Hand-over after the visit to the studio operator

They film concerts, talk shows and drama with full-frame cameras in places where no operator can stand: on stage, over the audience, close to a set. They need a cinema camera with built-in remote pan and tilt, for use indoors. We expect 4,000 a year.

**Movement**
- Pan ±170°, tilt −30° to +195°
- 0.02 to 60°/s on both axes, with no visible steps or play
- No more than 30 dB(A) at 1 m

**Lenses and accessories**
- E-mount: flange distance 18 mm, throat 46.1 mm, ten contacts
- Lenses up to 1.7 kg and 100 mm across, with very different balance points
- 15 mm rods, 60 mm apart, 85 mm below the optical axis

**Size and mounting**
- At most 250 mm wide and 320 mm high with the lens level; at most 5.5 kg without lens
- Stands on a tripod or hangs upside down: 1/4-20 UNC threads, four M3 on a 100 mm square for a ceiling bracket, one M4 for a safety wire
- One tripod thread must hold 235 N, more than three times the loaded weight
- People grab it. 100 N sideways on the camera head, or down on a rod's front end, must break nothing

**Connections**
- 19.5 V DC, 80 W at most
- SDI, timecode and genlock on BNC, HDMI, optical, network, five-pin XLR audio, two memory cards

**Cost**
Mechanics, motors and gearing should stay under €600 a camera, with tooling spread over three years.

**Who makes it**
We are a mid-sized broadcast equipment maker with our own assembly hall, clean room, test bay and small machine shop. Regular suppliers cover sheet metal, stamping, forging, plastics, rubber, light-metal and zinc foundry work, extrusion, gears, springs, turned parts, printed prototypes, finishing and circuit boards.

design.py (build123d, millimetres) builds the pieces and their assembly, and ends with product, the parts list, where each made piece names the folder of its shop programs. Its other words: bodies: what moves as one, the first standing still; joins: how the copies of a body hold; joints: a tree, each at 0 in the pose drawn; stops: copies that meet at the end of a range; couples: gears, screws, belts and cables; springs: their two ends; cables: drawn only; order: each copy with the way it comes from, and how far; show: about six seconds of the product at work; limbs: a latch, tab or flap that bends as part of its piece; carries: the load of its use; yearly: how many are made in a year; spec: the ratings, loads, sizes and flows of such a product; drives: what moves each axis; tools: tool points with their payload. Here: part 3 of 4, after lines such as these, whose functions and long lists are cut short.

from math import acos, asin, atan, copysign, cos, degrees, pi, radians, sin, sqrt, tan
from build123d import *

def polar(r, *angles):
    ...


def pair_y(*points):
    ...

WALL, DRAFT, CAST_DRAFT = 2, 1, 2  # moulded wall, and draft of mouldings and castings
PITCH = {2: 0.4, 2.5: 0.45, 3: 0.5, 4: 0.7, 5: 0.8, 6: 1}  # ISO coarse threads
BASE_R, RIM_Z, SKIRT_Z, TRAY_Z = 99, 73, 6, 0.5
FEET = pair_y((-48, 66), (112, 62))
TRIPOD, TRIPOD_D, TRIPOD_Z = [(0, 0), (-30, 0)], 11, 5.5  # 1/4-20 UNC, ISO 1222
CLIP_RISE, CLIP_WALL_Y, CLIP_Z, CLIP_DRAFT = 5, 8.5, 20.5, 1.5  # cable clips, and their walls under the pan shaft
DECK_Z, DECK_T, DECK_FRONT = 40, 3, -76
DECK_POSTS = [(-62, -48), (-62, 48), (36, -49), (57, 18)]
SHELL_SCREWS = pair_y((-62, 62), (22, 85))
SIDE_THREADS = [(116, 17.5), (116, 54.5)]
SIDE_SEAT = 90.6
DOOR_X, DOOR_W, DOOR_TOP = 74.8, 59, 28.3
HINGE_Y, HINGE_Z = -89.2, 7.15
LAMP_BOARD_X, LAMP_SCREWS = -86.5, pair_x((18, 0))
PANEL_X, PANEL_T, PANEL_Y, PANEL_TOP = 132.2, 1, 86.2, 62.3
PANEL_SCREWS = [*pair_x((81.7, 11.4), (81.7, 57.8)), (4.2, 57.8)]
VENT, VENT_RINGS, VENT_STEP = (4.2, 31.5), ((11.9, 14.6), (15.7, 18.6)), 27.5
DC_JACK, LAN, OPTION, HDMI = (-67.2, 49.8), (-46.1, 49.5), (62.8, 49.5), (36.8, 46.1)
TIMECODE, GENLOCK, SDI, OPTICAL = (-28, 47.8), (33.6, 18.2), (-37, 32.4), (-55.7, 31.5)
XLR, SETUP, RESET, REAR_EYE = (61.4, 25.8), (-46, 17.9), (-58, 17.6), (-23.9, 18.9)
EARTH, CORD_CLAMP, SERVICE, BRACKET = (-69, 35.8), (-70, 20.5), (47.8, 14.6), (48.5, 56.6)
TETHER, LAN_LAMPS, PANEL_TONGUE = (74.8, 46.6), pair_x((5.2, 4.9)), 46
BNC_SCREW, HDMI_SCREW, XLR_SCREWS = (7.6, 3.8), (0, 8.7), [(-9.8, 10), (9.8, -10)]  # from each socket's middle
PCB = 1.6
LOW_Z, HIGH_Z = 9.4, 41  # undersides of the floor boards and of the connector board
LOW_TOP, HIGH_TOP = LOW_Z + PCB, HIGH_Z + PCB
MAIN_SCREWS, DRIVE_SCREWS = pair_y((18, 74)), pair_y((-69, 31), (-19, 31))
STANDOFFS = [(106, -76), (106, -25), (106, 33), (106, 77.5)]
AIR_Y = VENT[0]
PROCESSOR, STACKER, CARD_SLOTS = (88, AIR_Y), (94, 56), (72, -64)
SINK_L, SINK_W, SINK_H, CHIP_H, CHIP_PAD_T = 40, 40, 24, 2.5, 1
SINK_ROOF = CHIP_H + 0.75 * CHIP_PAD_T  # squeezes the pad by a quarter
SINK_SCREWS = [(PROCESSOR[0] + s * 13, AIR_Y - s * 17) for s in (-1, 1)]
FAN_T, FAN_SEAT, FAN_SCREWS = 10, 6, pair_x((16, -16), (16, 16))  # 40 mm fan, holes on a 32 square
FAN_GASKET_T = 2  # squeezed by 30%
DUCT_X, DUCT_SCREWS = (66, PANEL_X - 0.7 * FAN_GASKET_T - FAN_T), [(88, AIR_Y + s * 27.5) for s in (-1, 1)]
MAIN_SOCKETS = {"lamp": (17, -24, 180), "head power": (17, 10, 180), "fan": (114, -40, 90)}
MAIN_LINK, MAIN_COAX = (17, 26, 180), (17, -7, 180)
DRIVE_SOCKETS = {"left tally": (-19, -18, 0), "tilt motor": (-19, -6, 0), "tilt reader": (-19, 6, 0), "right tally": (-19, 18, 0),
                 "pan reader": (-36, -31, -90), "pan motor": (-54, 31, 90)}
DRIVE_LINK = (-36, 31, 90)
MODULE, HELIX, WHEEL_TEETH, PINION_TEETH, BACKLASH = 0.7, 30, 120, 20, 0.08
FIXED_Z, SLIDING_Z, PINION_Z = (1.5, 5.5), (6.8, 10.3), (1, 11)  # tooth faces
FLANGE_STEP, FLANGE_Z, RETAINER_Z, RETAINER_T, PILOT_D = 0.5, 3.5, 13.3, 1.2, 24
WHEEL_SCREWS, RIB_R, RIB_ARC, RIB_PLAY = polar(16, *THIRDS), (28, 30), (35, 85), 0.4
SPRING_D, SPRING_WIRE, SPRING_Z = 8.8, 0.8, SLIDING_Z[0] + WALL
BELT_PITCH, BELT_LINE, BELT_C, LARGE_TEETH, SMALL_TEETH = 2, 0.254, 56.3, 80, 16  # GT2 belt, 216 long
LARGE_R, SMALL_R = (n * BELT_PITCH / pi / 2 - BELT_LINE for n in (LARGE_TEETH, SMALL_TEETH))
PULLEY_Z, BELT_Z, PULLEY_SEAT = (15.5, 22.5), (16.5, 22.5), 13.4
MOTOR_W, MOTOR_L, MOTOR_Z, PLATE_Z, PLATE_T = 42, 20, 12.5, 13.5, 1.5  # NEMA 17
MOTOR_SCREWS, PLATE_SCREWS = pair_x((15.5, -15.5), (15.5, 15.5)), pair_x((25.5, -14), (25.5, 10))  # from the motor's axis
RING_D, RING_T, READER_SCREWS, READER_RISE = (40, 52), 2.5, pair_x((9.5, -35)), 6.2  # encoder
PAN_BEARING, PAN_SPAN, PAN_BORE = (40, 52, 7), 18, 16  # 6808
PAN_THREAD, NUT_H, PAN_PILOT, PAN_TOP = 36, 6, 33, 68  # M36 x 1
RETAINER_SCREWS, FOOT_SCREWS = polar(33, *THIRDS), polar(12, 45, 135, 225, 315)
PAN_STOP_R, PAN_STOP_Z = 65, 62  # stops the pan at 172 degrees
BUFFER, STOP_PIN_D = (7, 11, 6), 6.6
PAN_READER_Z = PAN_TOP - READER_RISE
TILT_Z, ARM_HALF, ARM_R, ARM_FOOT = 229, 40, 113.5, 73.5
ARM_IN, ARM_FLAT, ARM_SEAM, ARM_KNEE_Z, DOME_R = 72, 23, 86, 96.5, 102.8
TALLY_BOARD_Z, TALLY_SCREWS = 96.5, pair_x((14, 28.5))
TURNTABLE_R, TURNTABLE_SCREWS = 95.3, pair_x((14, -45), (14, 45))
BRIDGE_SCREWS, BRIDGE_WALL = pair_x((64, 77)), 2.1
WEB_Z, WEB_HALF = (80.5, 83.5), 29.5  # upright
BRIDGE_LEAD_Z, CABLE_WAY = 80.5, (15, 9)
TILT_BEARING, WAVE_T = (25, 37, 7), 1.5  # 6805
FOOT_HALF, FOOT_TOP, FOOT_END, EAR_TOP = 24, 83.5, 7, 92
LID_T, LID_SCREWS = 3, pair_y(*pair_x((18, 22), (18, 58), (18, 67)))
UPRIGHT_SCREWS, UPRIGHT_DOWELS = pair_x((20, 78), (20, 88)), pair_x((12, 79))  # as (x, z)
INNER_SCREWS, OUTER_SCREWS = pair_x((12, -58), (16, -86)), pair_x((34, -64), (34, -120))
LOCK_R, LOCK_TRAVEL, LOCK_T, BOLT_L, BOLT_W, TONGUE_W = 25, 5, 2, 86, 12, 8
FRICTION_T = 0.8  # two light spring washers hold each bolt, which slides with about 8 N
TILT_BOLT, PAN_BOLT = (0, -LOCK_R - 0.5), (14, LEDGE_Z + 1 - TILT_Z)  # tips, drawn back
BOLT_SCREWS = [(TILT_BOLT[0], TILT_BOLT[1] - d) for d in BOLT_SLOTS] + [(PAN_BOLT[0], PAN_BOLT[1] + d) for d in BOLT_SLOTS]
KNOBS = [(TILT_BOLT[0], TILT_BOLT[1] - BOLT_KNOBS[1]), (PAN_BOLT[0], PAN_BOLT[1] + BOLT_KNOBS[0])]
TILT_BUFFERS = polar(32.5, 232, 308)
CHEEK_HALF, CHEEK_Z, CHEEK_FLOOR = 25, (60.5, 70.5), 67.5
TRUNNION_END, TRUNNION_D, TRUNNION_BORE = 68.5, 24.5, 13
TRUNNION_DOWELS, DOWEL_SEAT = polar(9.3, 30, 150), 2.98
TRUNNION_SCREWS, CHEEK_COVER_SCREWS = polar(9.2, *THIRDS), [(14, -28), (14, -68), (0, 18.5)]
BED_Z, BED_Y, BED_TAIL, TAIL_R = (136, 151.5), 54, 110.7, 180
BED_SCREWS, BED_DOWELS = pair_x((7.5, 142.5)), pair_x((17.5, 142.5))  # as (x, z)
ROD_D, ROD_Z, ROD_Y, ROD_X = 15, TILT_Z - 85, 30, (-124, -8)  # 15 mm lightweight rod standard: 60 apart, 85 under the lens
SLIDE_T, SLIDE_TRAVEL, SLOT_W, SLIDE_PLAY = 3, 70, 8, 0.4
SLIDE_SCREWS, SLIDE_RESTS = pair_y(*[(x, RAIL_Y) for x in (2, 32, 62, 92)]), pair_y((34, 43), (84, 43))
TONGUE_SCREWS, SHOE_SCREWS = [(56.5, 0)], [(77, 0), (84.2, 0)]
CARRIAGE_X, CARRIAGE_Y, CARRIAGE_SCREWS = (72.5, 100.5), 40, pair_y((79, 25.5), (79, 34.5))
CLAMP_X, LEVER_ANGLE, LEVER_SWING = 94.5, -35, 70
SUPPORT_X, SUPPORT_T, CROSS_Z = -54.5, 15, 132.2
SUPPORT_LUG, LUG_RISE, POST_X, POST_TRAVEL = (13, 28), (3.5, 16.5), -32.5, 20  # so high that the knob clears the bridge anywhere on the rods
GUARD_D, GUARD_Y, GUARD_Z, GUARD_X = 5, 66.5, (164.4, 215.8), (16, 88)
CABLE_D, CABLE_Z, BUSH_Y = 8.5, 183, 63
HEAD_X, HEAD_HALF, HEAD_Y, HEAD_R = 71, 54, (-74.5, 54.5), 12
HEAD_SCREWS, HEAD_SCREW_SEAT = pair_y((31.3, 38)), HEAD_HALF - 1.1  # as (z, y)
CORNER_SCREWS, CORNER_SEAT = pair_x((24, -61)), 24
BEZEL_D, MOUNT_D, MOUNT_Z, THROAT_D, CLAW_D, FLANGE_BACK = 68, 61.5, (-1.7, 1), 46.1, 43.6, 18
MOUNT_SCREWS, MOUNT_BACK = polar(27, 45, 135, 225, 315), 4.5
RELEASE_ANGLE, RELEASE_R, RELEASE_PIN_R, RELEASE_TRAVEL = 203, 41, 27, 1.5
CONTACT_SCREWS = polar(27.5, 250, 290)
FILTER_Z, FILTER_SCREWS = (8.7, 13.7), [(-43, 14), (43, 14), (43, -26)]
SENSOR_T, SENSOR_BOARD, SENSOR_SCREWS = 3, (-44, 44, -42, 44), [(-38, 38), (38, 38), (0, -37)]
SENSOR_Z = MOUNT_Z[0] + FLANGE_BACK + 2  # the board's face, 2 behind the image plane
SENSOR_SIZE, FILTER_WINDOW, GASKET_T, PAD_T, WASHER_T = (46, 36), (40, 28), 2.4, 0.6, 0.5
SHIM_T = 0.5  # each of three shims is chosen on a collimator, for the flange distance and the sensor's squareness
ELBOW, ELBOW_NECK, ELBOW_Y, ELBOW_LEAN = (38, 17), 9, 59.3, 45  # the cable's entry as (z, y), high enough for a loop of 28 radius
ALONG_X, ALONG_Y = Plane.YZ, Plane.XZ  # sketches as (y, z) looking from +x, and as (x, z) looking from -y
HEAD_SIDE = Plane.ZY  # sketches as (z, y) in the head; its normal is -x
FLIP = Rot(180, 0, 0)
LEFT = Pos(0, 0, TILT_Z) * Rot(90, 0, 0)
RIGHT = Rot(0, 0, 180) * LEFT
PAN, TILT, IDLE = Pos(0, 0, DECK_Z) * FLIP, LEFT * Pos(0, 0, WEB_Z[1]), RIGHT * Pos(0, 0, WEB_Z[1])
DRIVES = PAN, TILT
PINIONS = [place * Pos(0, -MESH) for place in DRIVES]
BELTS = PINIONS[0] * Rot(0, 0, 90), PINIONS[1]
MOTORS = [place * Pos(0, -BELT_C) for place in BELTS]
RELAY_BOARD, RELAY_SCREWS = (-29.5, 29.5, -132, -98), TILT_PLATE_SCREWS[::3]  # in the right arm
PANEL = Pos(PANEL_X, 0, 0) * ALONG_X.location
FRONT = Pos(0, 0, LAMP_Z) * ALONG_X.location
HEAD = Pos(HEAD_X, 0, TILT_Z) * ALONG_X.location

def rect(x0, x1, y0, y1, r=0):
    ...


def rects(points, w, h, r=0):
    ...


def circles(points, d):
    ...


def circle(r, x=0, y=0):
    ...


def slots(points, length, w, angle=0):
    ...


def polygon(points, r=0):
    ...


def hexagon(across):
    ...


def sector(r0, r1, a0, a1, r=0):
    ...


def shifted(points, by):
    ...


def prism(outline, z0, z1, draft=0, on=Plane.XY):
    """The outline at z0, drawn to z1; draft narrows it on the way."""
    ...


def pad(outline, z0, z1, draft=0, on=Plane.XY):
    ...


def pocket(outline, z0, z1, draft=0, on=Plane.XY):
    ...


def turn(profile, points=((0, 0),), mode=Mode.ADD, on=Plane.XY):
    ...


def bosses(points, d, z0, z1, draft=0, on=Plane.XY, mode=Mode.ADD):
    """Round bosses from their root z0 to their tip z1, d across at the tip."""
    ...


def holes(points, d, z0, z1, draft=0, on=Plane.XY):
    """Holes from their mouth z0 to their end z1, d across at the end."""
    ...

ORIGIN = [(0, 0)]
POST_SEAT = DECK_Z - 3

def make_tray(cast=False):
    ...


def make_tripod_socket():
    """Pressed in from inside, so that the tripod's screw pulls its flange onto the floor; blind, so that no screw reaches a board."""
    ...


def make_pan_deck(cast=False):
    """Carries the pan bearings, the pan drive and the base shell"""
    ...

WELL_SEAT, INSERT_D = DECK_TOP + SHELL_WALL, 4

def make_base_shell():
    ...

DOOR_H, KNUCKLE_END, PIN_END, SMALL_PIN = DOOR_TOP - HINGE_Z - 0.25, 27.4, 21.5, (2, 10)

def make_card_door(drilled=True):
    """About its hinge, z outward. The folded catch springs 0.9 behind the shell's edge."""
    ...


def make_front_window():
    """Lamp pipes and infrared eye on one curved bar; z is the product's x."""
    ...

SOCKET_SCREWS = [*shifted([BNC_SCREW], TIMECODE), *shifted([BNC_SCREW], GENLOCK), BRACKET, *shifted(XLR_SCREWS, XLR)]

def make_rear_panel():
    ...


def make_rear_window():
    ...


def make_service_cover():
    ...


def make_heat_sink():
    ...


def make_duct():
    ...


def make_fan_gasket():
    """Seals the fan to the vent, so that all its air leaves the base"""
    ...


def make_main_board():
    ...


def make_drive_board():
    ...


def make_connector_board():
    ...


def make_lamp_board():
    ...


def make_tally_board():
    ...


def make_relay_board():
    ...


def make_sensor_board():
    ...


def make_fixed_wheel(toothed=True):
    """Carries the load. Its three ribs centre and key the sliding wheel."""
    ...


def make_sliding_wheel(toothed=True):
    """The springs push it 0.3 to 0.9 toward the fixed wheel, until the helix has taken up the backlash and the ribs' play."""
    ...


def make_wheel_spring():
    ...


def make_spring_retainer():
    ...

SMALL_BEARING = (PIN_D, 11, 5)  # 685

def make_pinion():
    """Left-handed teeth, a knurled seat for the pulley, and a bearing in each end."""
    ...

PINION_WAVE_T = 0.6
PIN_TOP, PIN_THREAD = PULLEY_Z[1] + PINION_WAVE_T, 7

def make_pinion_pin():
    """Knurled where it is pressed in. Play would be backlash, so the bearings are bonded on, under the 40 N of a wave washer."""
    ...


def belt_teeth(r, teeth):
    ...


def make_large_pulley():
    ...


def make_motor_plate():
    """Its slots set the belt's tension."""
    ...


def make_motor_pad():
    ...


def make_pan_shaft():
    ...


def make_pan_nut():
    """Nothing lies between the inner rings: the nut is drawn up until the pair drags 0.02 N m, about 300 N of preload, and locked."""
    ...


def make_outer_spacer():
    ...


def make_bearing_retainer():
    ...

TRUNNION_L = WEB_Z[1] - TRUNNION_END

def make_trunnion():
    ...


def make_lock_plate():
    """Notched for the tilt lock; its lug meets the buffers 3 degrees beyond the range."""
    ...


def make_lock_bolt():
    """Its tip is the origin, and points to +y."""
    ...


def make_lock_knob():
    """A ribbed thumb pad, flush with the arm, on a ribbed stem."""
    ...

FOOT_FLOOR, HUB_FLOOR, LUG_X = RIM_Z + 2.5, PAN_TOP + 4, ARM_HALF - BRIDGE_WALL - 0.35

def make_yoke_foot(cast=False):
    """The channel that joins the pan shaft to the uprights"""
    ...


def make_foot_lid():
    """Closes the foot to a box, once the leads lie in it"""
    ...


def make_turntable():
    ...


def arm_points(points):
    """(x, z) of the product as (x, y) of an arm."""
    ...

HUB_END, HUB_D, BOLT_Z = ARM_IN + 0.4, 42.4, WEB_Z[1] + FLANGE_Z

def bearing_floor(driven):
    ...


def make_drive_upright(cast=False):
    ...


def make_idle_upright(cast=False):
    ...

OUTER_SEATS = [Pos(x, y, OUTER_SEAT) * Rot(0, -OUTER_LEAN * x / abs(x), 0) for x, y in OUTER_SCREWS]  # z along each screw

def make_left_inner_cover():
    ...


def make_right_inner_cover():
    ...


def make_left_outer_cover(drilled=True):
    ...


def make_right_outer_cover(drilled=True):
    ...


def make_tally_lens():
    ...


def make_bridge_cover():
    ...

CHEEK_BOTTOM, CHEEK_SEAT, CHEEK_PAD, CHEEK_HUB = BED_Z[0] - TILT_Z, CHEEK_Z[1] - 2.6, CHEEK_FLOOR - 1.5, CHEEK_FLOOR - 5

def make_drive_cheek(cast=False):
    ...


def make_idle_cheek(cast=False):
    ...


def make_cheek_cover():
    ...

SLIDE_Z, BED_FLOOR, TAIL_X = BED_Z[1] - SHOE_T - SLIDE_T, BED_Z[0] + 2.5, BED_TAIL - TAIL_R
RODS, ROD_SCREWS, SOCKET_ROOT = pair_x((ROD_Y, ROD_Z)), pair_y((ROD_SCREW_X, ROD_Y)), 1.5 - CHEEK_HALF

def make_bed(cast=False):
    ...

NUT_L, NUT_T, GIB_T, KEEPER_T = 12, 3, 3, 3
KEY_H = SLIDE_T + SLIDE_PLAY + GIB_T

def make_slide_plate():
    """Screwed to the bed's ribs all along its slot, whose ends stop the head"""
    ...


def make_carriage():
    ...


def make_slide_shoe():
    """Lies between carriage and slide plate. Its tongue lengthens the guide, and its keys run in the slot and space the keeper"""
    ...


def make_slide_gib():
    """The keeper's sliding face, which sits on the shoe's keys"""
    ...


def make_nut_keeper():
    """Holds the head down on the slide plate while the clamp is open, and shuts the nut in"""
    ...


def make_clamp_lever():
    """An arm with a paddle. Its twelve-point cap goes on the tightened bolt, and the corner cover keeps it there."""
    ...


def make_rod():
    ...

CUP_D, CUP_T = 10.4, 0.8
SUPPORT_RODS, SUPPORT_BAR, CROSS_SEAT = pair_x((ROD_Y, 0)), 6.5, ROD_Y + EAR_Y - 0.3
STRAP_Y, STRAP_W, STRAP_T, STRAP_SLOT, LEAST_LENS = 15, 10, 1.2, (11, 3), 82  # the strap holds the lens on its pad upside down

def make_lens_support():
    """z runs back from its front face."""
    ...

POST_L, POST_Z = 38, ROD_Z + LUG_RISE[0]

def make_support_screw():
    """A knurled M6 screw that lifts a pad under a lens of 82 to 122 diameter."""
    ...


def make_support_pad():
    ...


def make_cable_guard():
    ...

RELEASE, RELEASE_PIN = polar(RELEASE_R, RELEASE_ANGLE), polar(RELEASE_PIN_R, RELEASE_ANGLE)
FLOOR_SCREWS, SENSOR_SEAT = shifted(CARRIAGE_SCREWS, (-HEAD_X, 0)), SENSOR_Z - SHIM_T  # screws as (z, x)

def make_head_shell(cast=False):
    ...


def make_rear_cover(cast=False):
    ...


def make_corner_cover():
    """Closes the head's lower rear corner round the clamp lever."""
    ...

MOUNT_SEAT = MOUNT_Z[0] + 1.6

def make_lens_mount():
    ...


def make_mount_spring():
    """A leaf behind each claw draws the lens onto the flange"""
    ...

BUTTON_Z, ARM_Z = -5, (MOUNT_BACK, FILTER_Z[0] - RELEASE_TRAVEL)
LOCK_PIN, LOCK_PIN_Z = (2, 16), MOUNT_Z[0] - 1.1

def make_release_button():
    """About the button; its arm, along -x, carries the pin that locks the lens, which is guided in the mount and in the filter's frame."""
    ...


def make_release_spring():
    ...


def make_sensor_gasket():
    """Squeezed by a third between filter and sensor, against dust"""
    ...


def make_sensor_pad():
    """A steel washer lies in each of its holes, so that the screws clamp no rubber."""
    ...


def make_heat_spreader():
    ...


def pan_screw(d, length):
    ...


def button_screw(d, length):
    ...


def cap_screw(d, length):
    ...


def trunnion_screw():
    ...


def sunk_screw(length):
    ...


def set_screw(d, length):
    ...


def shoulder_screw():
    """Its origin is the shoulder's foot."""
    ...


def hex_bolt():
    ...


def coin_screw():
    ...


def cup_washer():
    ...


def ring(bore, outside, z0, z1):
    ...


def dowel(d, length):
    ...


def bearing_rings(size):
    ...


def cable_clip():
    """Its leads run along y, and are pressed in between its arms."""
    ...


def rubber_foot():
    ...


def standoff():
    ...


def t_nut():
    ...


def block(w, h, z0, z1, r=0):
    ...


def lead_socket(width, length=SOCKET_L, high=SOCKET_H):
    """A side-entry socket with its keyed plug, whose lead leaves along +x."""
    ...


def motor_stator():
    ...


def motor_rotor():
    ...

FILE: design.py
def motor_pulley():
    z0, z1 = PULLEY_Z
    with BuildPart() as pulley:
        pad(belt_teeth(SMALL_R, SMALL_TEETH), z0, z1)
        bosses(ORIGIN, 13, z0, z0 + 0.8)
        bosses(ORIGIN, 13, z1, z1 + 0.8)
        pocket(circle(2.485) - rect(2, 3, -3, 3), z0, z1 + 1)
    return pulley.part


def belt():
    """Drawn without its teeth, about the large pulley."""
    def loop(grow):
        big, small, lean = LARGE_R + grow, SMALL_R + grow, degrees(asin((LARGE_R - SMALL_R) / BELT_C))
        upper, lower = polar(big, -lean, 90, 180 + lean), shifted(polar(small, 180 + lean, 270, -lean), (0, -BELT_C))
        return Face(Wire([Edge.make_three_point_arc(*upper), Edge.make_line(upper[2], lower[0]), Edge.make_three_point_arc(*lower), Edge.make_line(lower[2], upper[0])]))

    with BuildPart() as band:
        pad(loop(0.63), *BELT_Z)
        pocket(loop(0), *BELT_Z)
    return band.part


def lens_strap():
    """In the lens support's terms; drawn without its lap, round the smallest lens that the pad reaches."""
    def loop(grow):
        r, x, high = LEAST_LENS / 2 + grow, STRAP_Y - STRAP_T / 2 + grow, TILT_Z - ROD_Z
        rise = high - SUPPORT_BAR
        start = degrees(atan(x / rise) + acos(r / sqrt(x ** 2 + rise ** 2))) - 90
        over = shifted(polar(r, start, 90, 180 - start), (0, high))
        under = [over[2], (-x, SUPPORT_BAR), (-x, -SUPPORT_BAR - grow), (x, -SUPPORT_BAR - grow), (x, SUPPORT_BAR), over[0]]
        return Face(Wire([Edge.make_three_point_arc(*over), *(Edge.make_line(a, b) for a, b in zip(under, under[1:]))]))

    z0, z1 = (SUPPORT_T - STRAP_W) / 2, (SUPPORT_T + STRAP_W) / 2
    with BuildPart() as strap:
        pad(loop(STRAP_T), z0, z1)
        pocket(loop(0), z0, z1)
    return strap.part


READER_PLUG = (0, -42, -3.1)


def encoder_reader():
    with BuildPart() as reader:
        pad(rect(-13, 13, -42, -RING_D[1] / 2 - 0.4, 1) - circles(READER_SCREWS, 2.7), -PCB, 0)
        pad(rect(-5, 5, -33.4, -RING_D[1] / 2 - 0.4, 1), 0, READER_RISE)
        pad(rect(-5, 5, -42, -37), -PCB, -4.6)
    return reader.part

def fan():
    with BuildPart() as unit:
        pad(rects(ORIGIN, 40, 40, 3) - circle(19) - circles(FAN_SCREWS, 3.4), 0, FAN_T)
        holes(FAN_SCREWS, 6, FAN_T, FAN_SEAT)
        bosses(ORIGIN, 22, 0.5, FAN_T)
        pad(rects(ORIGIN, 39, 1.5) + rects(ORIGIN, 1.5, 39), FAN_T - 1.2, FAN_T)
        add([Rot(0, 0, k * 360 / 7) * Pos(14.3, 0, 4.5) * Rot(35, 0, 0) * Solid.make_box(8, 8, 0.7, Plane((-4, -4, -0.35))) for k in range(7)])
    return unit.part


def card_slots():
    """Two slots for CFexpress type A or SD cards, open toward -y."""
    with BuildPart() as cage:
        pad(rects(ORIGIN, 34, 32), 0, 14)
        pocket(rects([(0, 3.8), (0, 10.2)], 24.6, 3.2), 16, -12, on=ALONG_Y)
    return cage.part


# Rear sockets: z = 0 is the panel's inner face, and each stands on its board or hangs from it
def dc_jack():
    with BuildPart() as jack:
        pad(rect(-6.5, 6.5, HIGH_TOP - DC_JACK[1], 6), -16, 0)
        bosses(ORIGIN, 10.6, 0, PANEL_T)
        pocket(circle(3.3) - circle(0.7), PANEL_T, -9)
    return jack.part


RJ45_FACE, RJ45_MOUTH = PANEL_T + 0.3, (-5.9, 5.9, -5.2, 1.8)
LAN_LAMP = (4, 2, RJ45_FACE - 3, RJ45_FACE, 0.3)


def rj45(lamps):
    with BuildPart() as jack:
        pad(rect(-8.1, 8.1, HIGH_TOP - LAN[1], 6.6), -21, RJ45_FACE)
        pocket(rect(*RJ45_MOUTH) + rect(-3.1, 3.1, 0, 3.4) + rect(-2, 2, 0, 5), 2, -13)
        if lamps:
            pocket(rects(LAN_LAMPS, *LAN_LAMP[:2], LAN_LAMP[4]), *LAN_LAMP[2:4])
    return jack.part


def option_cap():
    tether = shifted([TETHER], (-OPTION[0], -OPTION[1]))
    with BuildPart() as cap:
        pad(rects(ORIGIN, 19.8, 14, 1.5), RJ45_FACE, RJ45_FACE + 1.5)
        pad(rects([(0, sum(RJ45_MOUTH[2:]) / 2)], 12, 7.2), RJ45_FACE, -3)
        pad(slots(shifted(tether, (-1, 0)), 6.4, 4), PANEL_T, RJ45_FACE + 1)
        bosses(tether, 3.1, PANEL_T, -1)
    return cap.part


def optical_plug():
    with BuildPart() as plug:
        pad(rects(ORIGIN, 14, 8.8), -5, PANEL_T + 1.5)
        pad(rects([(0, -0.6)], 14.6, 8.4, 0.6) + rects([(0, -4.6)], 5, 2, 0.6), PANEL_T + 1.5, PANEL_T + 2.7)
    return plug.part


def bnc_barrel(length, lugs=0):
    """IEC 61169-8: 9.6 across, two bayonet lugs."""
    bosses(ORIGIN, 9.6, 0, length)
    add(Rot(0, 0, lugs) * prism(circle(0.95, length - 4.2), -5.5, 5.5, on=Plane.ZY)[0])
    pocket(circle(4.15) - circle(2.3), length, length - 8)
    holes(ORIGIN, 1.3, length, length - 5)


def bnc_socket(drop):
    with BuildPart() as socket:
        pad(rect(-6.5, 9.4, -drop, 6.5), -14, 0)
        bosses(ORIGIN, 11.5, 0, 3)
        bnc_barrel(15.5)
        holes([BNC_SCREW], 2.5, 0, -6)
    return socket.part


def sdi_socket():
    with BuildPart() as socket:
        pad(rect(-7, 7, -7, HIGH_Z - SDI[1]), -16, 0)
        bosses(ORIGIN, 12.7, 0, 6)
        bnc_barrel(16.8, 90)
    return socket.part


def sdi_nut():
    with BuildPart() as nut:
        pad(hexagon(14.3) - circle(6.35), 0, 2.4)
    return nut.part


def optical_cage():
    with BuildPart() as cage:
        pad(rects(ORIGIN, 14.8, 9.6), -44, PANEL_T + 1.5)
        pad(rect(-7.4, 7.4, 0, HIGH_Z - OPTICAL[1]), -44, -24)  # the riser ends short of the network socket's pins
        pocket(rects(ORIGIN, 13.8, 8.6), 3, -38)
    return cage.part


def hdmi_socket():
    mouth = [(-7, 2.3), (7, 2.3), (7, -0.8), (5.3, -2.3), (-5.3, -2.3), (-7, -0.8)]  # type A
    with BuildPart() as socket:
        pad(polygon([(x * 1.06, y * 1.25) for x, y in mouth]), -12, PANEL_T + 0.3)
        pad(rect(-7.4, 7.4, HIGH_TOP - HDMI[1], 0), -12, -5.5)
        pad(rect(-4, 4, 2.5, 12) - circles([HDMI_SCREW], 3), -2.5, 0)
        pocket(polygon(mouth) - rects(ORIGIN, 11, 1.3), 2, -7)
    return socket.part


def xlr_socket():
    with BuildPart() as socket:
        pad(rect(-12.5, 12.5, LOW_TOP - XLR[1], 13), -20, 0)
        bosses(ORIGIN, 22, 0, 3)
        holes(ORIGIN, 19.4, 3, -12)
        holes(ORIGIN, 13, -12, -20)
        holes(XLR_SCREWS, 2.5, 0, -6)
        pocket(rect(-2, 2, 9.9, 10.7), 3, -4)
    return socket.part


def xlr_insert():
    with BuildPart() as insert:
        bosses(ORIGIN, 15.8, -12, 3)
        bosses(ORIGIN, 13.05, -12, -20)
        holes(polar(4.4, 0, 180, 225, 270, 315), 1.7, 3, -9)
    return insert.part


def xlr_latch():
    with BuildPart() as latch:
        pad(rect(-2.02, 2.02, 9.88, 10.72), -4, 4.2)
        pad(slots([(0, 14.2)], 10, 5.6) + rect(-2, 2, 9.9, 12), 3.4, 4.2)
    return latch.part


def setup_switch():
    with BuildPart() as switch:
        pad(rect(-5.5, 5.5, LOW_TOP - SETUP[1], 3), -11, -0.3)
        pad(rects([(k * 2.54 - 3.81, 0.8) for k in range(4)], 1.3, 2), -0.3, 0.7)
    return switch.part


def reset_switch():
    with BuildPart() as switch:
        pad(rect(-3.7, 3.7, LOW_TOP - RESET[1], 3.2), -13, -6.5)
        bosses(ORIGIN, 3.5, -6.5, -0.6)
    return switch.part


def board_bracket():
    with BuildPart() as bracket:
        pad(rect(-3, 3, HIGH_TOP - BRACKET[1], 3) - circle(1.25), -2.5, 0)
        pad(rect(-3, 3, HIGH_TOP - BRACKET[1], HIGH_TOP - BRACKET[1] + 1), -12, 0)
    return bracket.part


def clinch_nut():
    with BuildPart() as nut:
        turn([(1.5, -0.9), (2.1, -0.9), (2.1, 0), (3.15, 0), (3.15, 1.5), (1.5, 1.5)])
    return nut.part


def cord_clamp():
    with BuildPart() as clamp:
        turn([(0, -3), (1.5, -3), (2.45, -0.3), (2.45, 0), (2.1, 0), (2.1, PANEL_T), (0, PANEL_T)])
        pocket(rects(ORIGIN, 1.6, 6), -3, PANEL_T)
        bosses(ORIGIN, 7, PANEL_T, 2.5)
        pad(rects(ORIGIN, 6, 4), 2, 6)
        pad(rect(5.5, 21, -11, 11, 3) - rect(7.3, 19.2, -9.2, 9.2, 1.5) + rect(20, 23, -11, -5, 0.6), -2.8, 2.8, on=Plane.ZX)
    return clamp.part


def filter_unit():
    with BuildPart() as unit:
        pad(rect(-47, 47, -30, 32, 3) - rects(ORIGIN, *FILTER_WINDOW, 1) - circles(FILTER_SCREWS, 2.7) - circles(RELEASE_PIN, 2.2), *FILTER_Z)
    return unit.part


def lens_contacts():
    with BuildPart() as contacts:
        pad(sector(20, 30.5, 243, 297, 1) - circles(CONTACT_SCREWS, 2.2), MOUNT_BACK, MOUNT_BACK + 1.5)
        pad(sector(20, 23.2, 243, 297), 3.5, MOUNT_BACK)
        bosses(polar(21.6, *(247.5 + 5 * k for k in range(10))), 1.2, 3.5, 2.7)
    return contacts.part


ELBOW_END = 49.8


def cable_elbow():
    """About its neck in the head's notch; z points out of the head and the cable leaves along -y."""
    neck = ELBOW_NECK / 2
    with BuildPart() as elbow:
        turn([(0, ELBOW_END), (6.5, ELBOW_END), (6.5, 51.3), (neck, 51.3), (neck, HEAD_HALF), (6, HEAD_HALF), (6, HEAD_HALF + 1), (0, HEAD_HALF + 1)])
        pad(Rot(0, 0, ELBOW_LEAN) * rect(0.5 - neck, 0, -neck, neck), ELBOW_END, HEAD_HALF)  # fills the notch up to the rear cover
        bosses(ORIGIN, 10, HEAD_HALF, ELBOW_Y + 4.5)
        bosses([(ELBOW_Y, 0)], 9.6, 0, -10, on=Plane.ZX)
    return elbow.part


def cable_grommet():
    length, width = CABLE_WAY
    with BuildPart() as grommet:
        pad(slots(ORIGIN, length, width), *WEB_Z)
        pad(rects(ORIGIN, 5, width + 0.9), WEB_Z[0], WEB_Z[0] - 1.2, 25)  # barbs
        pad(slots(ORIGIN, length + 2, width + 2), WEB_Z[1], WEB_Z[1] + 0.8)
        pocket(slots(ORIGIN, length - 1.2, width - 1.2), WEB_Z[0] - 2, WEB_Z[1] + 1)
    return grommet.part


BUSH_X = (20.3, 41)


def cable_bush():
    """In the right cheek's terms; its neck lies in the notch of the rear wall."""
    with BuildPart() as bush:
        bosses([(0, BUSH_Y)], 10.6, -CHEEK_HALF - 0.1, -BUSH_X[1], 1.5, on=ALONG_X)
        pad(rect(-26, -BUSH_X[0], -4, 4), CHEEK_Z[0], CHEEK_Z[0] + 6)
        pad(rect(-22, -BUSH_X[0], -6, 6), CHEEK_Z[0], CHEEK_Z[0] + 6)
    return bush.part


# ---------------------------------------------------------------- Assembly
WORLD, SIDES, ARMS, HUBS = Location(), (Location(), Rot(0, 0, 180)), (LEFT, RIGHT), (TILT, IDLE)
SLIDE_TOP, CARRIAGE_Z, CARRIAGE_TOP, KEEPER_TOP = SLIDE_Z + SLIDE_T, BED_Z[1], BED_Z[1] + SLIDE_T, SLIDE_Z + SLIDE_T - KEY_H
LEVER = Pos(CLAMP_X, 0, CARRIAGE_TOP) * Rot(0, 0, LEVER_ANGLE)
DOOR = Pos(DOOR_X, HINGE_Y, HINGE_Z) * Rot(90, 0, 0)
DUCT = Pos(0, AIR_Y, LOW_TOP)
FAN = Pos(DUCT_X[1], *VENT) * ALONG_X.location
SUPPORT = Pos(SUPPORT_X, 0, ROD_Z) * ALONG_X.location
READERS = Pos(0, 0, PAN_READER_Z), IDLE * Pos(0, 0, WEB_Z[0] - WEB_Z[1])
MOTOR_FACES = MOTORS[0] * Pos(0, 0, MOTOR_Z) * Rot(0, 0, 180), MOTORS[1] * Pos(0, 0, MOTOR_Z)
BOLTS = IDLE * Pos(*TILT_BOLT, FLANGE_Z), IDLE * Pos(*PAN_BOLT, FLANGE_Z) * Rot(0, 0, 180)
LAMP_BOARD = FRONT * Pos(0, 0, LAMP_BOARD_X + PCB) * Rot(0, 180, 0)
SENSOR = HEAD * Pos(0, 0, SENSOR_Z + PCB) * Rot(0, 180, 0)
TALLY_BOARDS = [arm * Pos(0, 0, TALLY_BOARD_Z) for arm in ARMS]
LOW, RELAY, SPREADER_Z = Pos(0, 0, LOW_Z), IDLE * Pos(0, 0, PLATE_Z), SENSOR_Z + PCB + WASHER_T
BUTTON = HEAD * Pos(*RELEASE[0]) * Rot(0, 0, RELEASE_ANGLE)
HEAD_SIDES = HEAD * HEAD_SIDE.location, HEAD * HEAD_SIDE.location * FLIP
ELBOW_SEAT = HEAD * Pos(0, ELBOW[1], ELBOW[0]) * Rot(0, 90, 0) * Rot(0, 0, -ELBOW_LEAN)
ARM_CLIP = (-17, -68)
CLIPS = [side * Pos(0, CLIP_WALL_Y, CLIP_Z) * Rot(90 - CLIP_DRAFT, 0, 0) for side in SIDES] + [Pos(x, y, FOOT_FLOOR) for x, y in pair_y((1, 60))] + [IDLE * Pos(*ARM_CLIP)]
# On the left outer cover's rear wall, clips keep the tally's lead off the belt: one below the motor's pulley, and two beside the large pulley
COVER_CLIP_Y, COVER_CLIP_Z = (-130, -80, -49), 96.5
COVER_CLIP_X = ARM_HALF - WALL - (COVER_CLIP_Z - ARM_SEAM + 1) * tan(radians(DRAFT))
COVER_CLIPS = [LEFT * Pos(COVER_CLIP_X, y, COVER_CLIP_Z) * Rot(0, -90 - DRAFT, 0) for y in COVER_CLIP_Y]
LAMP_SOCKET, TALLY_SOCKET = (8, -1, -90), (22, 21.5, -90)
SENSOR_SOCKETS = {"coax": (-22, -5, 180), "power": (-22, 10, 180), "contacts": (-18, -36, -90), "filter": (18, -36, -90)}
RELAY_POWER, RELAY_COAX = ([(x, -126, -90), (x, -104, 90)] for x in (-15, -1))  # to the base, and to the head


def down(frame, points, z):
    """Places on the height z of a frame; a screw there points to the frame's -z."""
    return [frame * Pos(x, y, z) for x, y in points]


def up(frame, points, z):
    return [frame * Pos(x, y, z) * FLIP for x, y in points]


def on_top(frame, spot, thickness=PCB):
    return frame * Pos(*spot[:2], thickness) * Rot(0, 0, spot[2])


def beneath(frame, spot):
    return frame * Pos(*spot[:2]) * Rot(0, 0, spot[2]) * FLIP


def each(frames, way, points, z):
    return [place for frame in frames for place in way(frame, points, z)]


def copies_of(piece, places):
    return [place * piece for place in places]


SOCKETS = {**{name: on_top(LOW, spot) for name, spot in {**MAIN_SOCKETS, **DRIVE_SOCKETS}.items()},
           "lamp board": beneath(LAMP_BOARD, LAMP_SOCKET), "sensor power": beneath(SENSOR, SENSOR_SOCKETS["power"]),
           "relay in": on_top(RELAY, RELAY_POWER[0]), "relay out": on_top(RELAY, RELAY_POWER[1])}
LINKS = on_top(LOW, MAIN_LINK), on_top(LOW, DRIVE_LINK)
COAX = on_top(LOW, MAIN_COAX), beneath(SENSOR, SENSOR_SOCKETS["coax"]), *(on_top(RELAY, spot) for spot in RELAY_COAX)
SMALL_SOCKETS = [on_top(place, TALLY_SOCKET, 1) for place in TALLY_BOARDS]
LENS_SOCKET, FILTER_SOCKET = (beneath(SENSOR, SENSOR_SOCKETS[name]) for name in ("contacts", "filter"))
SMALL_SOCKET = (5, 3)  # length and height

if __name__ == "__main__":
    pan_inner, pan_outer = bearing_rings(PAN_BEARING)
    tilt_inner, tilt_outer = bearing_rings(TILT_BEARING)
    small_inner, small_outer = bearing_rings(SMALL_BEARING)
    pan_seats = down(WORLD, ORIGIN, DECK_Z + PAN_SPAN - PAN_BEARING[2]) + down(WORLD, ORIGIN, DECK_Z)
    tilt_seats = each(HUBS, down, ORIGIN, -TILT_BEARING[2])
    small_seats = [place * Pos(0, 0, z) for place in PINIONS for z in (PINION_Z[0], PULLEY_Z[1] - SMALL_BEARING[2])]
    side_inserts = down(ALONG_Y.location, SIDE_THREADS, SIDE_SEAT) + up(ALONG_Y.location, SIDE_THREADS, -SIDE_SEAT)
    bridge_faces = [side * ALONG_X.location for side in SIDES]
    bed_dowels = each(ARMS, down, arm_points(BED_DOWELS), CHEEK_Z[0] - 4)
    cross = [(SUPPORT_X + SUPPORT_T / 2, CROSS_Z)]
    cross_seats = down(ALONG_Y.location, cross, CROSS_SEAT) + up(ALONG_Y.location, cross, -CROSS_SEAT)
    assembly = Compound(children=[
        WORLD * make_tray(),  # Tray-1
        *copies_of(make_tripod_socket(), down(WORLD, TRIPOD, TRAY_Z)),  # Tripod socket
        *copies_of(rubber_foot(), down(WORLD, FEET, TRAY_Z + 1)),  # Rubber foot
        LOW * make_main_board(),  # Main board-1
        LOW * make_drive_board(),  # Drive board-1
        Pos(0, 0, HIGH_Z) * make_connector_board(),  # Connector board-1
        *copies_of(pan_screw(3, 6), down(WORLD, MAIN_SCREWS + DRIVE_SCREWS, LOW_TOP) + down(WORLD, STANDOFFS, HIGH_TOP)),  # Board screw
        *copies_of(standoff(), down(WORLD, STANDOFFS, LOW_TOP)),  # Standoff
        Pos(*PROCESSOR, LOW_TOP) * block(27, 27, 0, CHIP_H),  # Processor-1
        Pos(*PROCESSOR, LOW_TOP + SINK_ROOF) * block(24, 24, 0, -CHIP_PAD_T, 1),  # Chip pad-1
        Pos(*PROCESSOR, LOW_TOP) * make_heat_sink(),  # Heat sink-1
        *copies_of(pan_screw(2.5, 5), up(WORLD, SINK_SCREWS, LOW_Z)),  # Sink screw
        DUCT * make_duct(),  # Duct-1
        *copies_of(pan_screw(3, 8), down(WORLD, DUCT_SCREWS, LOW_TOP + WALL)),  # Duct screw
        FAN * fan(),  # Fan-1
        *copies_of(pan_screw(3, 10), down(FAN, FAN_SCREWS, FAN_SEAT)),  # Fan screw
        PANEL * Pos(*VENT, -FAN_GASKET_T) * make_fan_gasket(),  # Fan gasket-1
        Pos(*CARD_SLOTS, LOW_TOP) * card_slots(),  # Card slots-1
        Pos(*STACKER, LOW_TOP) * block(7.5, 27, 0, HIGH_Z - LOW_TOP),  # Stacking connector-1
        *copies_of(lead_socket(10), SOCKETS.values()),  # Lead socket
        *copies_of(lead_socket(14), LINKS),  # Link socket
        *copies_of(lead_socket(16), COAX),  # Coax socket
        *copies_of(lead_socket(5, *SMALL_SOCKET), SMALL_SOCKETS),  # Small socket
        LENS_SOCKET * lead_socket(12, *SMALL_SOCKET),  # Lens socket-1
        FILTER_SOCKET * lead_socket(6, *SMALL_SOCKET),  # Filter socket-1
        PANEL * Pos(*DC_JACK) * dc_jack(),  # DC jack-1
        PANEL * Pos(*LAN) * rj45(lamps=True),  # Network socket-1
        PANEL * Pos(*LAN) * Pos(*LAN_LAMPS[0]) * block(*LAN_LAMP),  # Speed lamp-1
        PANEL * Pos(*LAN) * Pos(*LAN_LAMPS[1]) * block(*LAN_LAMP),  # Link lamp-1
        PANEL * Pos(*OPTION) * rj45(lamps=False),  # Option socket-1
        PANEL * Pos(*OPTION) * option_cap(),  # Option cap-1
        PANEL * Pos(*OPTICAL) * optical_plug(),  # Optical plug-1
        PANEL * Pos(*TIMECODE) * bnc_socket(TIMECODE[1] - HIGH_TOP),  # Timecode socket-1
        PANEL * Pos(*GENLOCK) * bnc_socket(GENLOCK[1] - LOW_TOP),  # Genlock socket-1
        PANEL * Pos(*SDI) * sdi_socket(),  # SDI socket-1
        PANEL * Pos(*SDI, PANEL_T) * sdi_nut(),  # SDI nut-1
        PANEL * Pos(*OPTICAL) * optical_cage(),  # Optical cage-1
        PANEL * Pos(*HDMI) * hdmi_socket(),  # HDMI socket-1
        PANEL * Pos(*XLR) * xlr_socket(),  # Audio socket-1
        PANEL * Pos(*XLR) * xlr_insert(),  # Audio insert-1
        PANEL * Pos(*XLR) * xlr_latch(),  # Audio latch-1
        PANEL * Pos(*SETUP) * setup_switch(),  # Setup switch-1
        PANEL * Pos(*RESET) * reset_switch(),  # Reset switch-1
        PANEL * Pos(*BRACKET) * board_bracket(),  # Board bracket-1
        WORLD * make_pan_deck(),  # Pan deck-1
        *copies_of(cap_screw(4, 10), up(WORLD, DECK_POSTS, POST_SEAT)),  # Deck screw
        *copies_of(pan_inner, pan_seats),  # Pan bearing inner ring
        *copies_of(pan_outer, pan_seats),  # Pan bearing outer ring
        Pos(0, 0, DECK_Z + PAN_BEARING[2]) * make_outer_spacer(),  # Outer spacer-1
        Pos(0, 0, DECK_Z - PLATE_T) * make_bearing_retainer(),  # Bearing retainer-1
        *copies_of(button_screw(3, 8), up(WORLD, RETAINER_SCREWS, DECK_Z - PLATE_T)),  # Retainer screw
        PAN * make_pan_shaft(),  # Pan shaft-1
        Pos(0, 0, DECK_Z + PAN_SPAN) * make_pan_nut(),  # Pan nut-1
        Pos(0, -PAN_THREAD / 2 - 5, DECK_Z + PAN_SPAN + NUT_H / 2) * ALONG_Y.location * set_screw(3, 5),  # Nut screw-1
        *copies_of(make_fixed_wheel(), DRIVES),  # Fixed wheel
        *copies_of(make_sliding_wheel(), DRIVES),  # Sliding wheel
        *copies_of(make_wheel_spring(), each(DRIVES, down, WHEEL_SCREWS, SPRING_Z)),  # Wheel spring
        *copies_of(make_spring_retainer(), each(DRIVES, down, ORIGIN, RETAINER_Z)),  # Spring retainer
        *copies_of(pan_screw(3, 14), each(DRIVES, down, WHEEL_SCREWS, RETAINER_Z + RETAINER_T)),  # Wheel screw
        *copies_of(make_pinion_pin(), PINIONS),  # Pinion pin
        *copies_of(make_pinion(), [place * Rot(0, 0, 180 / PINION_TEETH) for place in PINIONS]),  # Pinion
        *copies_of(small_inner, small_seats),  # Pinion bearing inner ring
        *copies_of(small_outer, small_seats),  # Pinion bearing outer ring
        *copies_of(make_large_pulley(), PINIONS),  # Large pulley
        *copies_of(ring(5.1, 7, 0, PINION_WAVE_T), each(PINIONS, down, ORIGIN, PULLEY_Z[1])),  # Pinion wave washer
        *copies_of(ring(3.2, 7, 0, 0.5), each(PINIONS, down, ORIGIN, PIN_TOP)),  # Pinion washer
        *copies_of(button_screw(3, 6), each(PINIONS, down, ORIGIN, PIN_TOP + 0.5)),  # Pinion screw
        *copies_of(motor_stator(), MOTOR_FACES),  # Motor stator
        *copies_of(motor_rotor(), MOTOR_FACES),  # Motor rotor
        *copies_of(make_motor_pad(), MOTOR_FACES),  # Motor pad
        *copies_of(make_motor_plate(), each(MOTORS, down, ORIGIN, PLATE_Z)),  # Motor plate
        *copies_of(button_screw(3, 6), each(MOTORS, down, MOTOR_SCREWS, PLATE_Z + PLATE_T)),  # Motor screw
        *copies_of(pan_screw(3, 6), each(MOTORS, down, PLATE_SCREWS, PLATE_Z + PLATE_T)),  # Plate screw
        *copies_of(motor_pulley(), each(MOTOR_FACES, down, ORIGIN, -MOTOR_Z)),  # Motor pulley
        *copies_of(belt(), BELTS),  # Belt
        *copies_of(ring(RING_D[0] + 0.04, RING_D[1], 0, RING_T), [Pos(0, 0, PAN_TOP - RING_T), IDLE * Pos(0, 0, FLANGE_STEP)]),  # Encoder ring
        *copies_of(encoder_reader(), READERS),  # Encoder reader
        *copies_of(pan_screw(2.5, 5), down(READERS[0], READER_SCREWS, 0) + up(READERS[1], READER_SCREWS, -PCB)),  # Reader screw
        *copies_of(ring(*BUFFER[:2], 0, BUFFER[2]), [Pos(0, -PAN_STOP_R, PAN_STOP_Z), *down(IDLE, TILT_BUFFERS, 0)]),  # Stop buffer
        WORLD * make_base_shell(),  # Base shell-1
        *copies_of(pan_screw(3, 8), down(WORLD, SHELL_SCREWS, WELL_SEAT)),  # Shell screw
        *copies_of(ring(3, INSERT_D, -4, 0), down(PANEL, PANEL_SCREWS, 0) + side_inserts + down(FAN, FAN_SCREWS, 0)),  # Insert
        DOOR * make_card_door(),  # Card door-1
        *copies_of(dowel(*SMALL_PIN), [DOOR * side * Pos(PIN_END, 0, 0) * ALONG_X.location for side in SIDES]),  # Hinge pin
        FRONT * make_front_window(),  # Front window-1
        LAMP_BOARD * make_lamp_board(),  # Lamp board-1
        *copies_of(pan_screw(2.2, 6.5), down(FRONT, LAMP_SCREWS, LAMP_BOARD_X + PCB)),  # Lamp screw
        PANEL * make_rear_panel(),  # Rear panel-1
        *copies_of(pan_screw(3, 5), down(PANEL, PANEL_SCREWS + shifted([HDMI_SCREW], HDMI), PANEL_T) + down(PANEL, [EARTH], PANEL_T + 0.5)),  # Panel screw
        *copies_of(pan_screw(2.5, 5), down(PANEL, SOCKET_SCREWS, PANEL_T)),  # Socket screw
        PANEL * Pos(*EARTH) * FLIP * clinch_nut(),  # Earth nut-1
        PANEL * Pos(*EARTH, PANEL_T) * ring(3.2, 7, 0, 0.5),  # Earth washer-1
        PANEL * Pos(*REAR_EYE) * make_rear_window(),  # Rear window-1
        PANEL * Pos(*SERVICE, PANEL_T) * make_service_cover(),  # Service cover-1
        PANEL * Pos(*CORD_CLAMP) * cord_clamp(),  # Cord clamp-1
        WORLD * make_yoke_foot(),  # Yoke foot-1
        *copies_of(cap_screw(4, 10), down(WORLD, FOOT_SCREWS, HUB_FLOOR)),  # Foot screw
        Pos(0, 0, FOOT_TOP) * make_foot_lid(),  # Foot lid-1
        *copies_of(sunk_screw(8), down(WORLD, LID_SCREWS, FOOT_TOP + LID_T)),  # Lid screw
        WORLD * make_turntable(),  # Turntable-1
        *copies_of(pan_screw(3, 8), up(WORLD, TURNTABLE_SCREWS, RIM_Z - WALL)),  # Turntable screw
        LEFT * make_drive_upright(),  # Drive upright-1
        RIGHT * make_idle_upright(),  # Idle upright-1
        *copies_of(dowel(3, 8), each(ARMS, down, arm_points(UPRIGHT_DOWELS), WEB_Z[1] - 8) + each(ARMS, down, TRUNNION_DOWELS, CHEEK_PAD) + bed_dowels),  # Dowel
        *copies_of(button_screw(4, 10), each(ARMS, down, arm_points(UPRIGHT_SCREWS), WEB_Z[1])),  # Upright screw
        *copies_of(cable_grommet(), each(ARMS, down, [(0, BRIDGE_LEAD_Z - TILT_Z)], 0)),  # Cable grommet
        PAN * ring(PAN_BORE - 1, PAN_BORE - 0.06, DECK_Z - HUB_FLOOR, FIXED_Z[1]),  # Pan sleeve-1
        IDLE * ring(TRUNNION_BORE - 1, TRUNNION_BORE - 0.06, -TRUNNION_L, FIXED_Z[1]),  # Tilt sleeve-1
        *copies_of(cable_clip(), CLIPS + COVER_CLIPS),  # Cable clip
        LEFT * make_left_inner_cover(),  # Left inner cover-1
        RIGHT * make_right_inner_cover(),  # Right inner cover-1
        *copies_of(pan_screw(2.9, 9.5), each(ARMS, down, INNER_SCREWS, WEB_Z[1])),  # Inner cover screw
        LEFT * make_left_outer_cover(),  # Left outer cover-1
        RIGHT * make_right_outer_cover(),  # Right outer cover-1
        *copies_of(pan_screw(2.2, 9.5), [arm * seat * FLIP for arm in ARMS for seat in OUTER_SEATS]),  # Outer cover screw
        *copies_of(make_tally_lens(), ARMS),  # Tally lens
        *copies_of(make_tally_board(), TALLY_BOARDS),  # Tally board
        *copies_of(pan_screw(2.2, 6.5), each(ARMS, up, TALLY_SCREWS, TALLY_BOARD_Z)),  # Tally screw
        WORLD * make_bridge_cover(),  # Bridge cover-1

        *copies_of(pan_screw(2, 5), each(bridge_faces, down, BRIDGE_SCREWS, LUG_X + 1)),  # Bridge screw
        *copies_of(make_lock_bolt(), BOLTS),  # Lock bolt
        *copies_of(make_lock_knob(), down(RIGHT, KNOBS, ARM_IN)),  # Lock knob
        *copies_of(pan_screw(2.9, 9.5), down(RIGHT, KNOBS, BOLT_Z + LOCK_T)),  # Knob screw
        *copies_of(ring(4.3, 9, 0, FRICTION_T), down(RIGHT, BOLT_SCREWS, BOLT_Z + LOCK_T)),  # Friction washer
        *copies_of(shoulder_screw(), down(RIGHT, BOLT_SCREWS, BOLT_Z)),  # Shoulder screw
        RELAY * make_relay_board(),  # Relay board-1
        *copies_of(pan_screw(3, 6), down(RELAY, RELAY_SCREWS, PCB)),  # Relay screw
        *copies_of(tilt_inner, tilt_seats),  # Tilt bearing inner ring
        *copies_of(tilt_outer, tilt_seats),  # Tilt bearing outer ring
        RIGHT * Pos(0, 0, bearing_floor(False)) * ring(31, 36.6, 0, WAVE_T),  # Preload washer-1
        *copies_of(make_trunnion(), HUBS),  # Trunnion
        *copies_of(trunnion_screw(), each(HUBS, down, TRUNNION_SCREWS, FIXED_Z[1])),  # Trunnion screw
        IDLE * Pos(0, 0, FLANGE_Z) * make_lock_plate(),  # Lock plate-1
        *copies_of(pan_screw(3, 5), down(IDLE, WHEEL_SCREWS, FLANGE_Z + LOCK_T)),  # Lock plate screw
        WORLD * make_bed(),  # Bed-1
        LEFT * make_drive_cheek(),  # Drive cheek-1
        RIGHT * make_idle_cheek(),  # Idle cheek-1
        *copies_of(button_screw(4, 16), each(ARMS, down, arm_points(BED_SCREWS), CHEEK_SEAT)),  # Cheek screw
        *copies_of(make_cheek_cover(), each(ARMS, down, ORIGIN, CHEEK_Z[0])),  # Cheek cover
        *copies_of(sunk_screw(6), each(ARMS, up, CHEEK_COVER_SCREWS, CHEEK_Z[0] - WALL)),  # Cheek cover screw
        RIGHT * Pos(0, CABLE_Z - TILT_Z) * cable_bush(),  # Cable bush-1
        Pos(0, GUARD_Y, sum(GUARD_Z) / 2) * Rot(90, 0, 0) * make_cable_guard(),  # Cable guard-1
        *copies_of(make_rod(), down(ALONG_X.location, RODS, ROD_X[0])),  # Rod
        *copies_of(set_screw(4, 4), down(WORLD, ROD_SCREWS, ROD_Z + 7.48 + 4)),  # Rod screw
        SUPPORT * make_lens_support(),  # Lens support-1
        *copies_of(cup_washer(), cross_seats),  # Cup washer
        *copies_of(coin_screw(), each(cross_seats, down, ORIGIN, CUP_T)),  # Cross screw
        Pos(POST_X, 0, POST_Z) * make_support_screw(),  # Support screw-1
        Pos(POST_X, 0, POST_Z + POST_L - 5) * make_support_pad(),  # Support pad-1
        SUPPORT * lens_strap(),  # Lens strap-1
        Pos(0, 0, SLIDE_Z) * make_slide_plate(),  # Slide plate-1
        *copies_of(sunk_screw(8), down(WORLD, SLIDE_SCREWS, SLIDE_TOP)),  # Slide screw
        Pos(0, 0, CARRIAGE_Z) * make_carriage(),  # Carriage-1
        *copies_of(sunk_screw(8), up(WORLD, CARRIAGE_SCREWS, CARRIAGE_Z)),  # Carriage screw
        Pos(0, 0, SLIDE_TOP) * make_slide_shoe(),  # Slide shoe-1
        Pos(0, 0, KEEPER_TOP) * make_slide_gib(),  # Slide gib-1
        Pos(0, 0, KEEPER_TOP - KEEPER_T) * make_nut_keeper(),  # Nut keeper-1
        *copies_of(sunk_screw(14), down(WORLD, SHOE_SCREWS, CARRIAGE_TOP)),  # Shoe screw
        *copies_of(sunk_screw(12), down(WORLD, TONGUE_SCREWS, CARRIAGE_Z)),  # Tongue screw
        Pos(CLAMP_X, 0, SLIDE_Z) * t_nut(),  # Clamp nut-1
        LEVER * hex_bolt(),  # Clamp bolt-1
        LEVER * make_clamp_lever(),  # Clamp lever-1
        HEAD * make_head_shell(),  # Head shell-1
        HEAD * make_rear_cover(),  # Rear cover-1
        *copies_of(pan_screw(2, 4), each(HEAD_SIDES, down, HEAD_SCREWS, HEAD_SCREW_SEAT)),  # Head screw
        HEAD * make_corner_cover(),  # Corner cover-1
        *copies_of(pan_screw(2.5, 6), down(HEAD, CORNER_SCREWS, CORNER_SEAT + WALL)),  # Corner screw
        HEAD * make_lens_mount(),  # Lens mount-1
        HEAD * Pos(0, 0, MOUNT_Z[1]) * make_mount_spring(),  # Mount spring-1
        *copies_of(pan_screw(2, 5), up(HEAD, MOUNT_SCREWS, MOUNT_SEAT)),  # Mount screw
        HEAD * lens_contacts(),  # Lens contacts-1
        *copies_of(pan_screw(2, 4), down(HEAD, CONTACT_SCREWS, MOUNT_BACK + 1.5)),  # Contact screw
        BUTTON * make_release_button(),  # Release button-1
        HEAD * Pos(*RELEASE_PIN[0], LOCK_PIN_Z) * dowel(*LOCK_PIN),  # Release pin-1
        BUTTON * Pos(0, 0, BUTTON_Z + WALL) * make_release_spring(),  # Release spring-1
        HEAD * filter_unit(),  # Filter unit-1
        HEAD * block(*FILTER_WINDOW, FILTER_Z[0] + 1, FILTER_Z[1] - 1, 1),  # Filter glass-1
        *copies_of(pan_screw(2.5, 8), down(HEAD, FILTER_SCREWS, FILTER_Z[1])),  # Filter screw
        HEAD * Pos(0, 0, FILTER_Z[1]) * make_sensor_gasket(),  # Sensor gasket-1
        *copies_of(ring(2.7, 5, 0, SHIM_T), down(HEAD, SENSOR_SCREWS, SENSOR_SEAT)),  # Sensor shim
        SENSOR * make_sensor_board(),  # Sensor board-1
        SENSOR * Pos(0, 0, PCB) * block(*SENSOR_SIZE, 0, SENSOR_T),  # Image sensor-1
        HEAD * Pos(0, 0, SENSOR_Z + PCB) * make_sensor_pad(),  # Sensor pad-1
        *copies_of(ring(2.7, 6, 0, WASHER_T), down(HEAD, SENSOR_SCREWS, SENSOR_Z + PCB)),  # Sensor washer
        HEAD * Pos(0, 0, SPREADER_Z) * make_heat_spreader(),  # Heat spreader-1
        *copies_of(pan_screw(2.5, 8), down(HEAD, SENSOR_SCREWS, SPREADER_Z + PLATE_T)),  # Sensor screw
        ELBOW_SEAT * cable_elbow(),  # Cable elbow-1
    ])


# ---------------------------------------------------------------- Product
BLACK, GREY, PAINT = "#1f1f21 plastic", "#77787c paint", "#1f1f21 paint"
CASTING, HOUSING, SHEET, BAR, ACETAL = "aluminium A380", "PC-ABS V0", "steel DC01", "free-cutting steel 11SMnPb30", "acetal (POM)"


def made(material, finish, *names):
    return {name: {"folder": name.lower().replace(" ", "_"), "material": material, "finish": finish} for name in names}


def standard(kind, *names, finish="zinc steel"):
    return {name: {"bought": kind, "finish": finish} for name in names}


def unit(kind, material, finish, grams, threads=()):
    return {"bought": kind, "material": material, "finish": finish, "grams": grams, **({"threads": list(threads)} if threads else {})}


def threads(points, d, z0, z1, male=False, pitch=None):
    return [{"male": male, "d": d, "pitch": pitch or PITCH[d], "from": [x, y, z0], "to": [x, y, z1]} for x, y in points]


STEPPER = "NEMA 17 hybrid stepper motor 42 x 20, 1.8 deg, 0.16 N m, 1 A"
ENCODER = "absolute magnetic ring encoder 40 x 52, 18 bit, 5 V"
XLR_NAME, FILTER_NAME = "five-pin XLR socket, female, for boards", "variable density filter cassette with drive, 5 V 1 W"
LAN_NAME, DARK = "shielded gigabit RJ45 socket with magnetics and two lamps", "blackened steel"
# Every machine screw, and the support screw, has a locking patch on its thread.
PIECES = {
    **made(CASTING, PAINT, "Tray", "Bed", "Drive cheek", "Idle cheek"),
    **made(CASTING, "aluminium", "Pan deck", "Yoke foot", "Drive upright", "Idle upright", "Sliding wheel"),
    **made(CASTING, GREY, "Head shell", "Rear cover"),
    **made(HOUSING, BLACK, "Base shell", "Card door", "Duct", "Turntable", "Bridge cover", "Left inner cover", "Right inner cover",
           "Left outer cover", "Right outer cover", "Cheek cover", "Corner cover", "Release button"),
    **made("PC", "#15151a plastic", "Front window", "Rear window", "Service cover"),
    **made("PC", "#b9b9b9 plastic", "Tally lens"),
    **made("zinc", "zinc", "Fixed wheel"),
    **made(ACETAL, "white plastic", "Large pulley"),
    **made(ACETAL, BLACK, "Lock knob", "Slide shoe", "Slide gib"),
    **made("PA6-GF30", BLACK, "Clamp lever"),
    **made("rubber NR", "black rubber", "Support pad"),
    **made("rubber EPDM", "black rubber", "Motor pad"),
    **made("foam", "black rubber", "Sensor gasket", "Fan gasket"),
    **made("silicone", "grey rubber", "Sensor pad"),
    **made(SHEET, "zinc steel", "Spring retainer", "Motor plate", "Bearing retainer", "Lock plate", "Nut keeper", "Foot lid"),
    **made(SHEET, PAINT, "Rear panel"),
    **made(SHEET, DARK, "Carriage"),
    **made(BAR, DARK, "Pan shaft", "Pan nut", "Outer spacer", "Trunnion", "Pinion", "Pinion pin", "Support screw"),
    **made("stainless steel 303", "stainless steel", "Tripod socket"),
    **made("spring steel", DARK, "Cable guard", "Lock bolt"),
    **made("stainless spring steel 301", "stainless steel", "Mount spring"),
    **made("spring steel", "steel", "Wheel spring", "Release spring"),
    **made("aluminium 6061-T6", "black anodised", "Slide plate", "Rod", "Lens support"),
    **made("aluminium 6063-T6", "aluminium", "Heat sink"),
    **made("brass C360", "chrome", "Lens mount"),
    **made("copper", "copper", "Heat spreader"),
    **made("FR4", "green plastic", "Main board", "Drive board", "Connector board", "Lamp board", "Tally board", "Relay board", "Sensor board"),
    **standard("ISO7045 M2x4", "Head screw", "Contact screw", finish=DARK),
    **standard("ISO7045 M2x5", "Bridge screw", "Mount screw", finish=DARK),
    **standard("ISO7045 M2.5x5", "Sink screw", "Socket screw", "Reader screw", finish=DARK),
    **standard("ISO7045 M2.5x6", "Corner screw", finish=DARK),
    **standard("ISO7045 M2.5x8", "Filter screw", "Sensor screw"),
    **standard("ISO7045 M3x5", "Panel screw", "Lock plate screw", finish=DARK),
    **standard("ISO7045 M3x6", "Board screw", "Plate screw", "Relay screw"),
    **standard("ISO7045 M3x8", "Duct screw", "Shell screw", "Turntable screw"),
    **standard("ISO7045 M3x10", "Fan screw"),
    **standard("ISO7045 M3x14", "Wheel screw"),
    **standard("ISO7380 M3x6", "Motor screw", "Pinion screw"),
    **standard("ISO7380 M3x8", "Retainer screw"),
    **standard("ISO7380 M4x10", "Upright screw"),
    **standard("ISO7380 M4x16", "Cheek screw", finish=DARK),
    **standard("ISO4762 M4x10", "Deck screw", "Foot screw"),
    **standard("ISO10642 M3x6", "Cheek cover screw", finish=DARK),
    **standard("ISO10642 M3x8", "Slide screw", "Carriage screw", "Lid screw", finish=DARK),
    **standard("ISO10642 M3x12", "Tongue screw", finish=DARK),
    **standard("ISO10642 M3x14", "Shoe screw", finish=DARK),
    **standard("ISO4026 M4x4", "Rod screw", finish=DARK),
    **standard("ISO4017 M6x12", "Clamp bolt"),
    **standard("TAPPING 2.2x6.5", "Lamp screw", "Tally screw"),
    **standard("TAPPING 2.2x9.5", "Outer cover screw", finish=DARK),
    **standard("TAPPING 2.9x9.5", "Inner cover screw", "Knob screw"),
    **standard("ISO2338 3x8", "Dowel", finish="steel"),
    **standard("ISO2338 2x10", "Hinge pin", finish="steel"),
    **standard("ISO2338 2x16", "Release pin", finish="steel"),
    **standard("ISO7089 M2.5", "Sensor washer"),
    **standard("ISO7089 M3", "Earth washer", "Pinion washer"),
    **standard("CLINCH M3", "Earth nut"),
    **standard("INSERT M3x4", "Insert", finish="brass"),
    **standard("FOOT 12x1.5", "Rubber foot", finish="black rubber"),
    **standard("BEARING 6805", "Tilt bearing inner ring", "Tilt bearing outer ring", finish="steel"),
    **standard("BEARING 685", "Pinion bearing inner ring", "Pinion bearing outer ring", finish="steel"),
    "Pan bearing inner ring": unit("ball bearing 6808-2Z, 40 x 52 x 7", "bearing steel 100Cr6", "steel", 13),
    "Pan bearing outer ring": unit("ball bearing 6808-2Z, 40 x 52 x 7", "bearing steel 100Cr6", "steel", 20),
    "Preload washer": unit("wave spring washer 31 x 36.6 for a 37 mm bearing, two turns, 4.5 high, 28 N at 1.5", "spring steel", "steel", 1),
    "Pinion wave washer": unit("wave spring washer 5.1 x 7 for a small bearing, 1.1 high, 40 N at 0.6", "spring steel", "steel", 0.05),
    "Friction washer": unit("curved spring washer 4.3 x 9 x 0.18, 1.3 high, 11 N at 0.8", "spring steel", "steel", 0.07),
    "Sensor shim": unit("precision shim washer 2.7 x 5, 0.2 to 0.8 in steps of 0.01", "stainless steel 304", "stainless steel", 0.05),
    "Cup washer": unit("cup washer for M4, 10.4 across", "steel", DARK, 0.8),
    "Lens strap": unit("woven hook-and-loop strap faced with rubber, 10 x 1.2, 500 long", "rubber", "black rubber", 5),
    "Cross screw": unit("cross-slotted pan head screw M4 x 14, head 8.5", "steel", "nickel", 2.3, threads(ORIGIN, 4, 0, -14, True)),
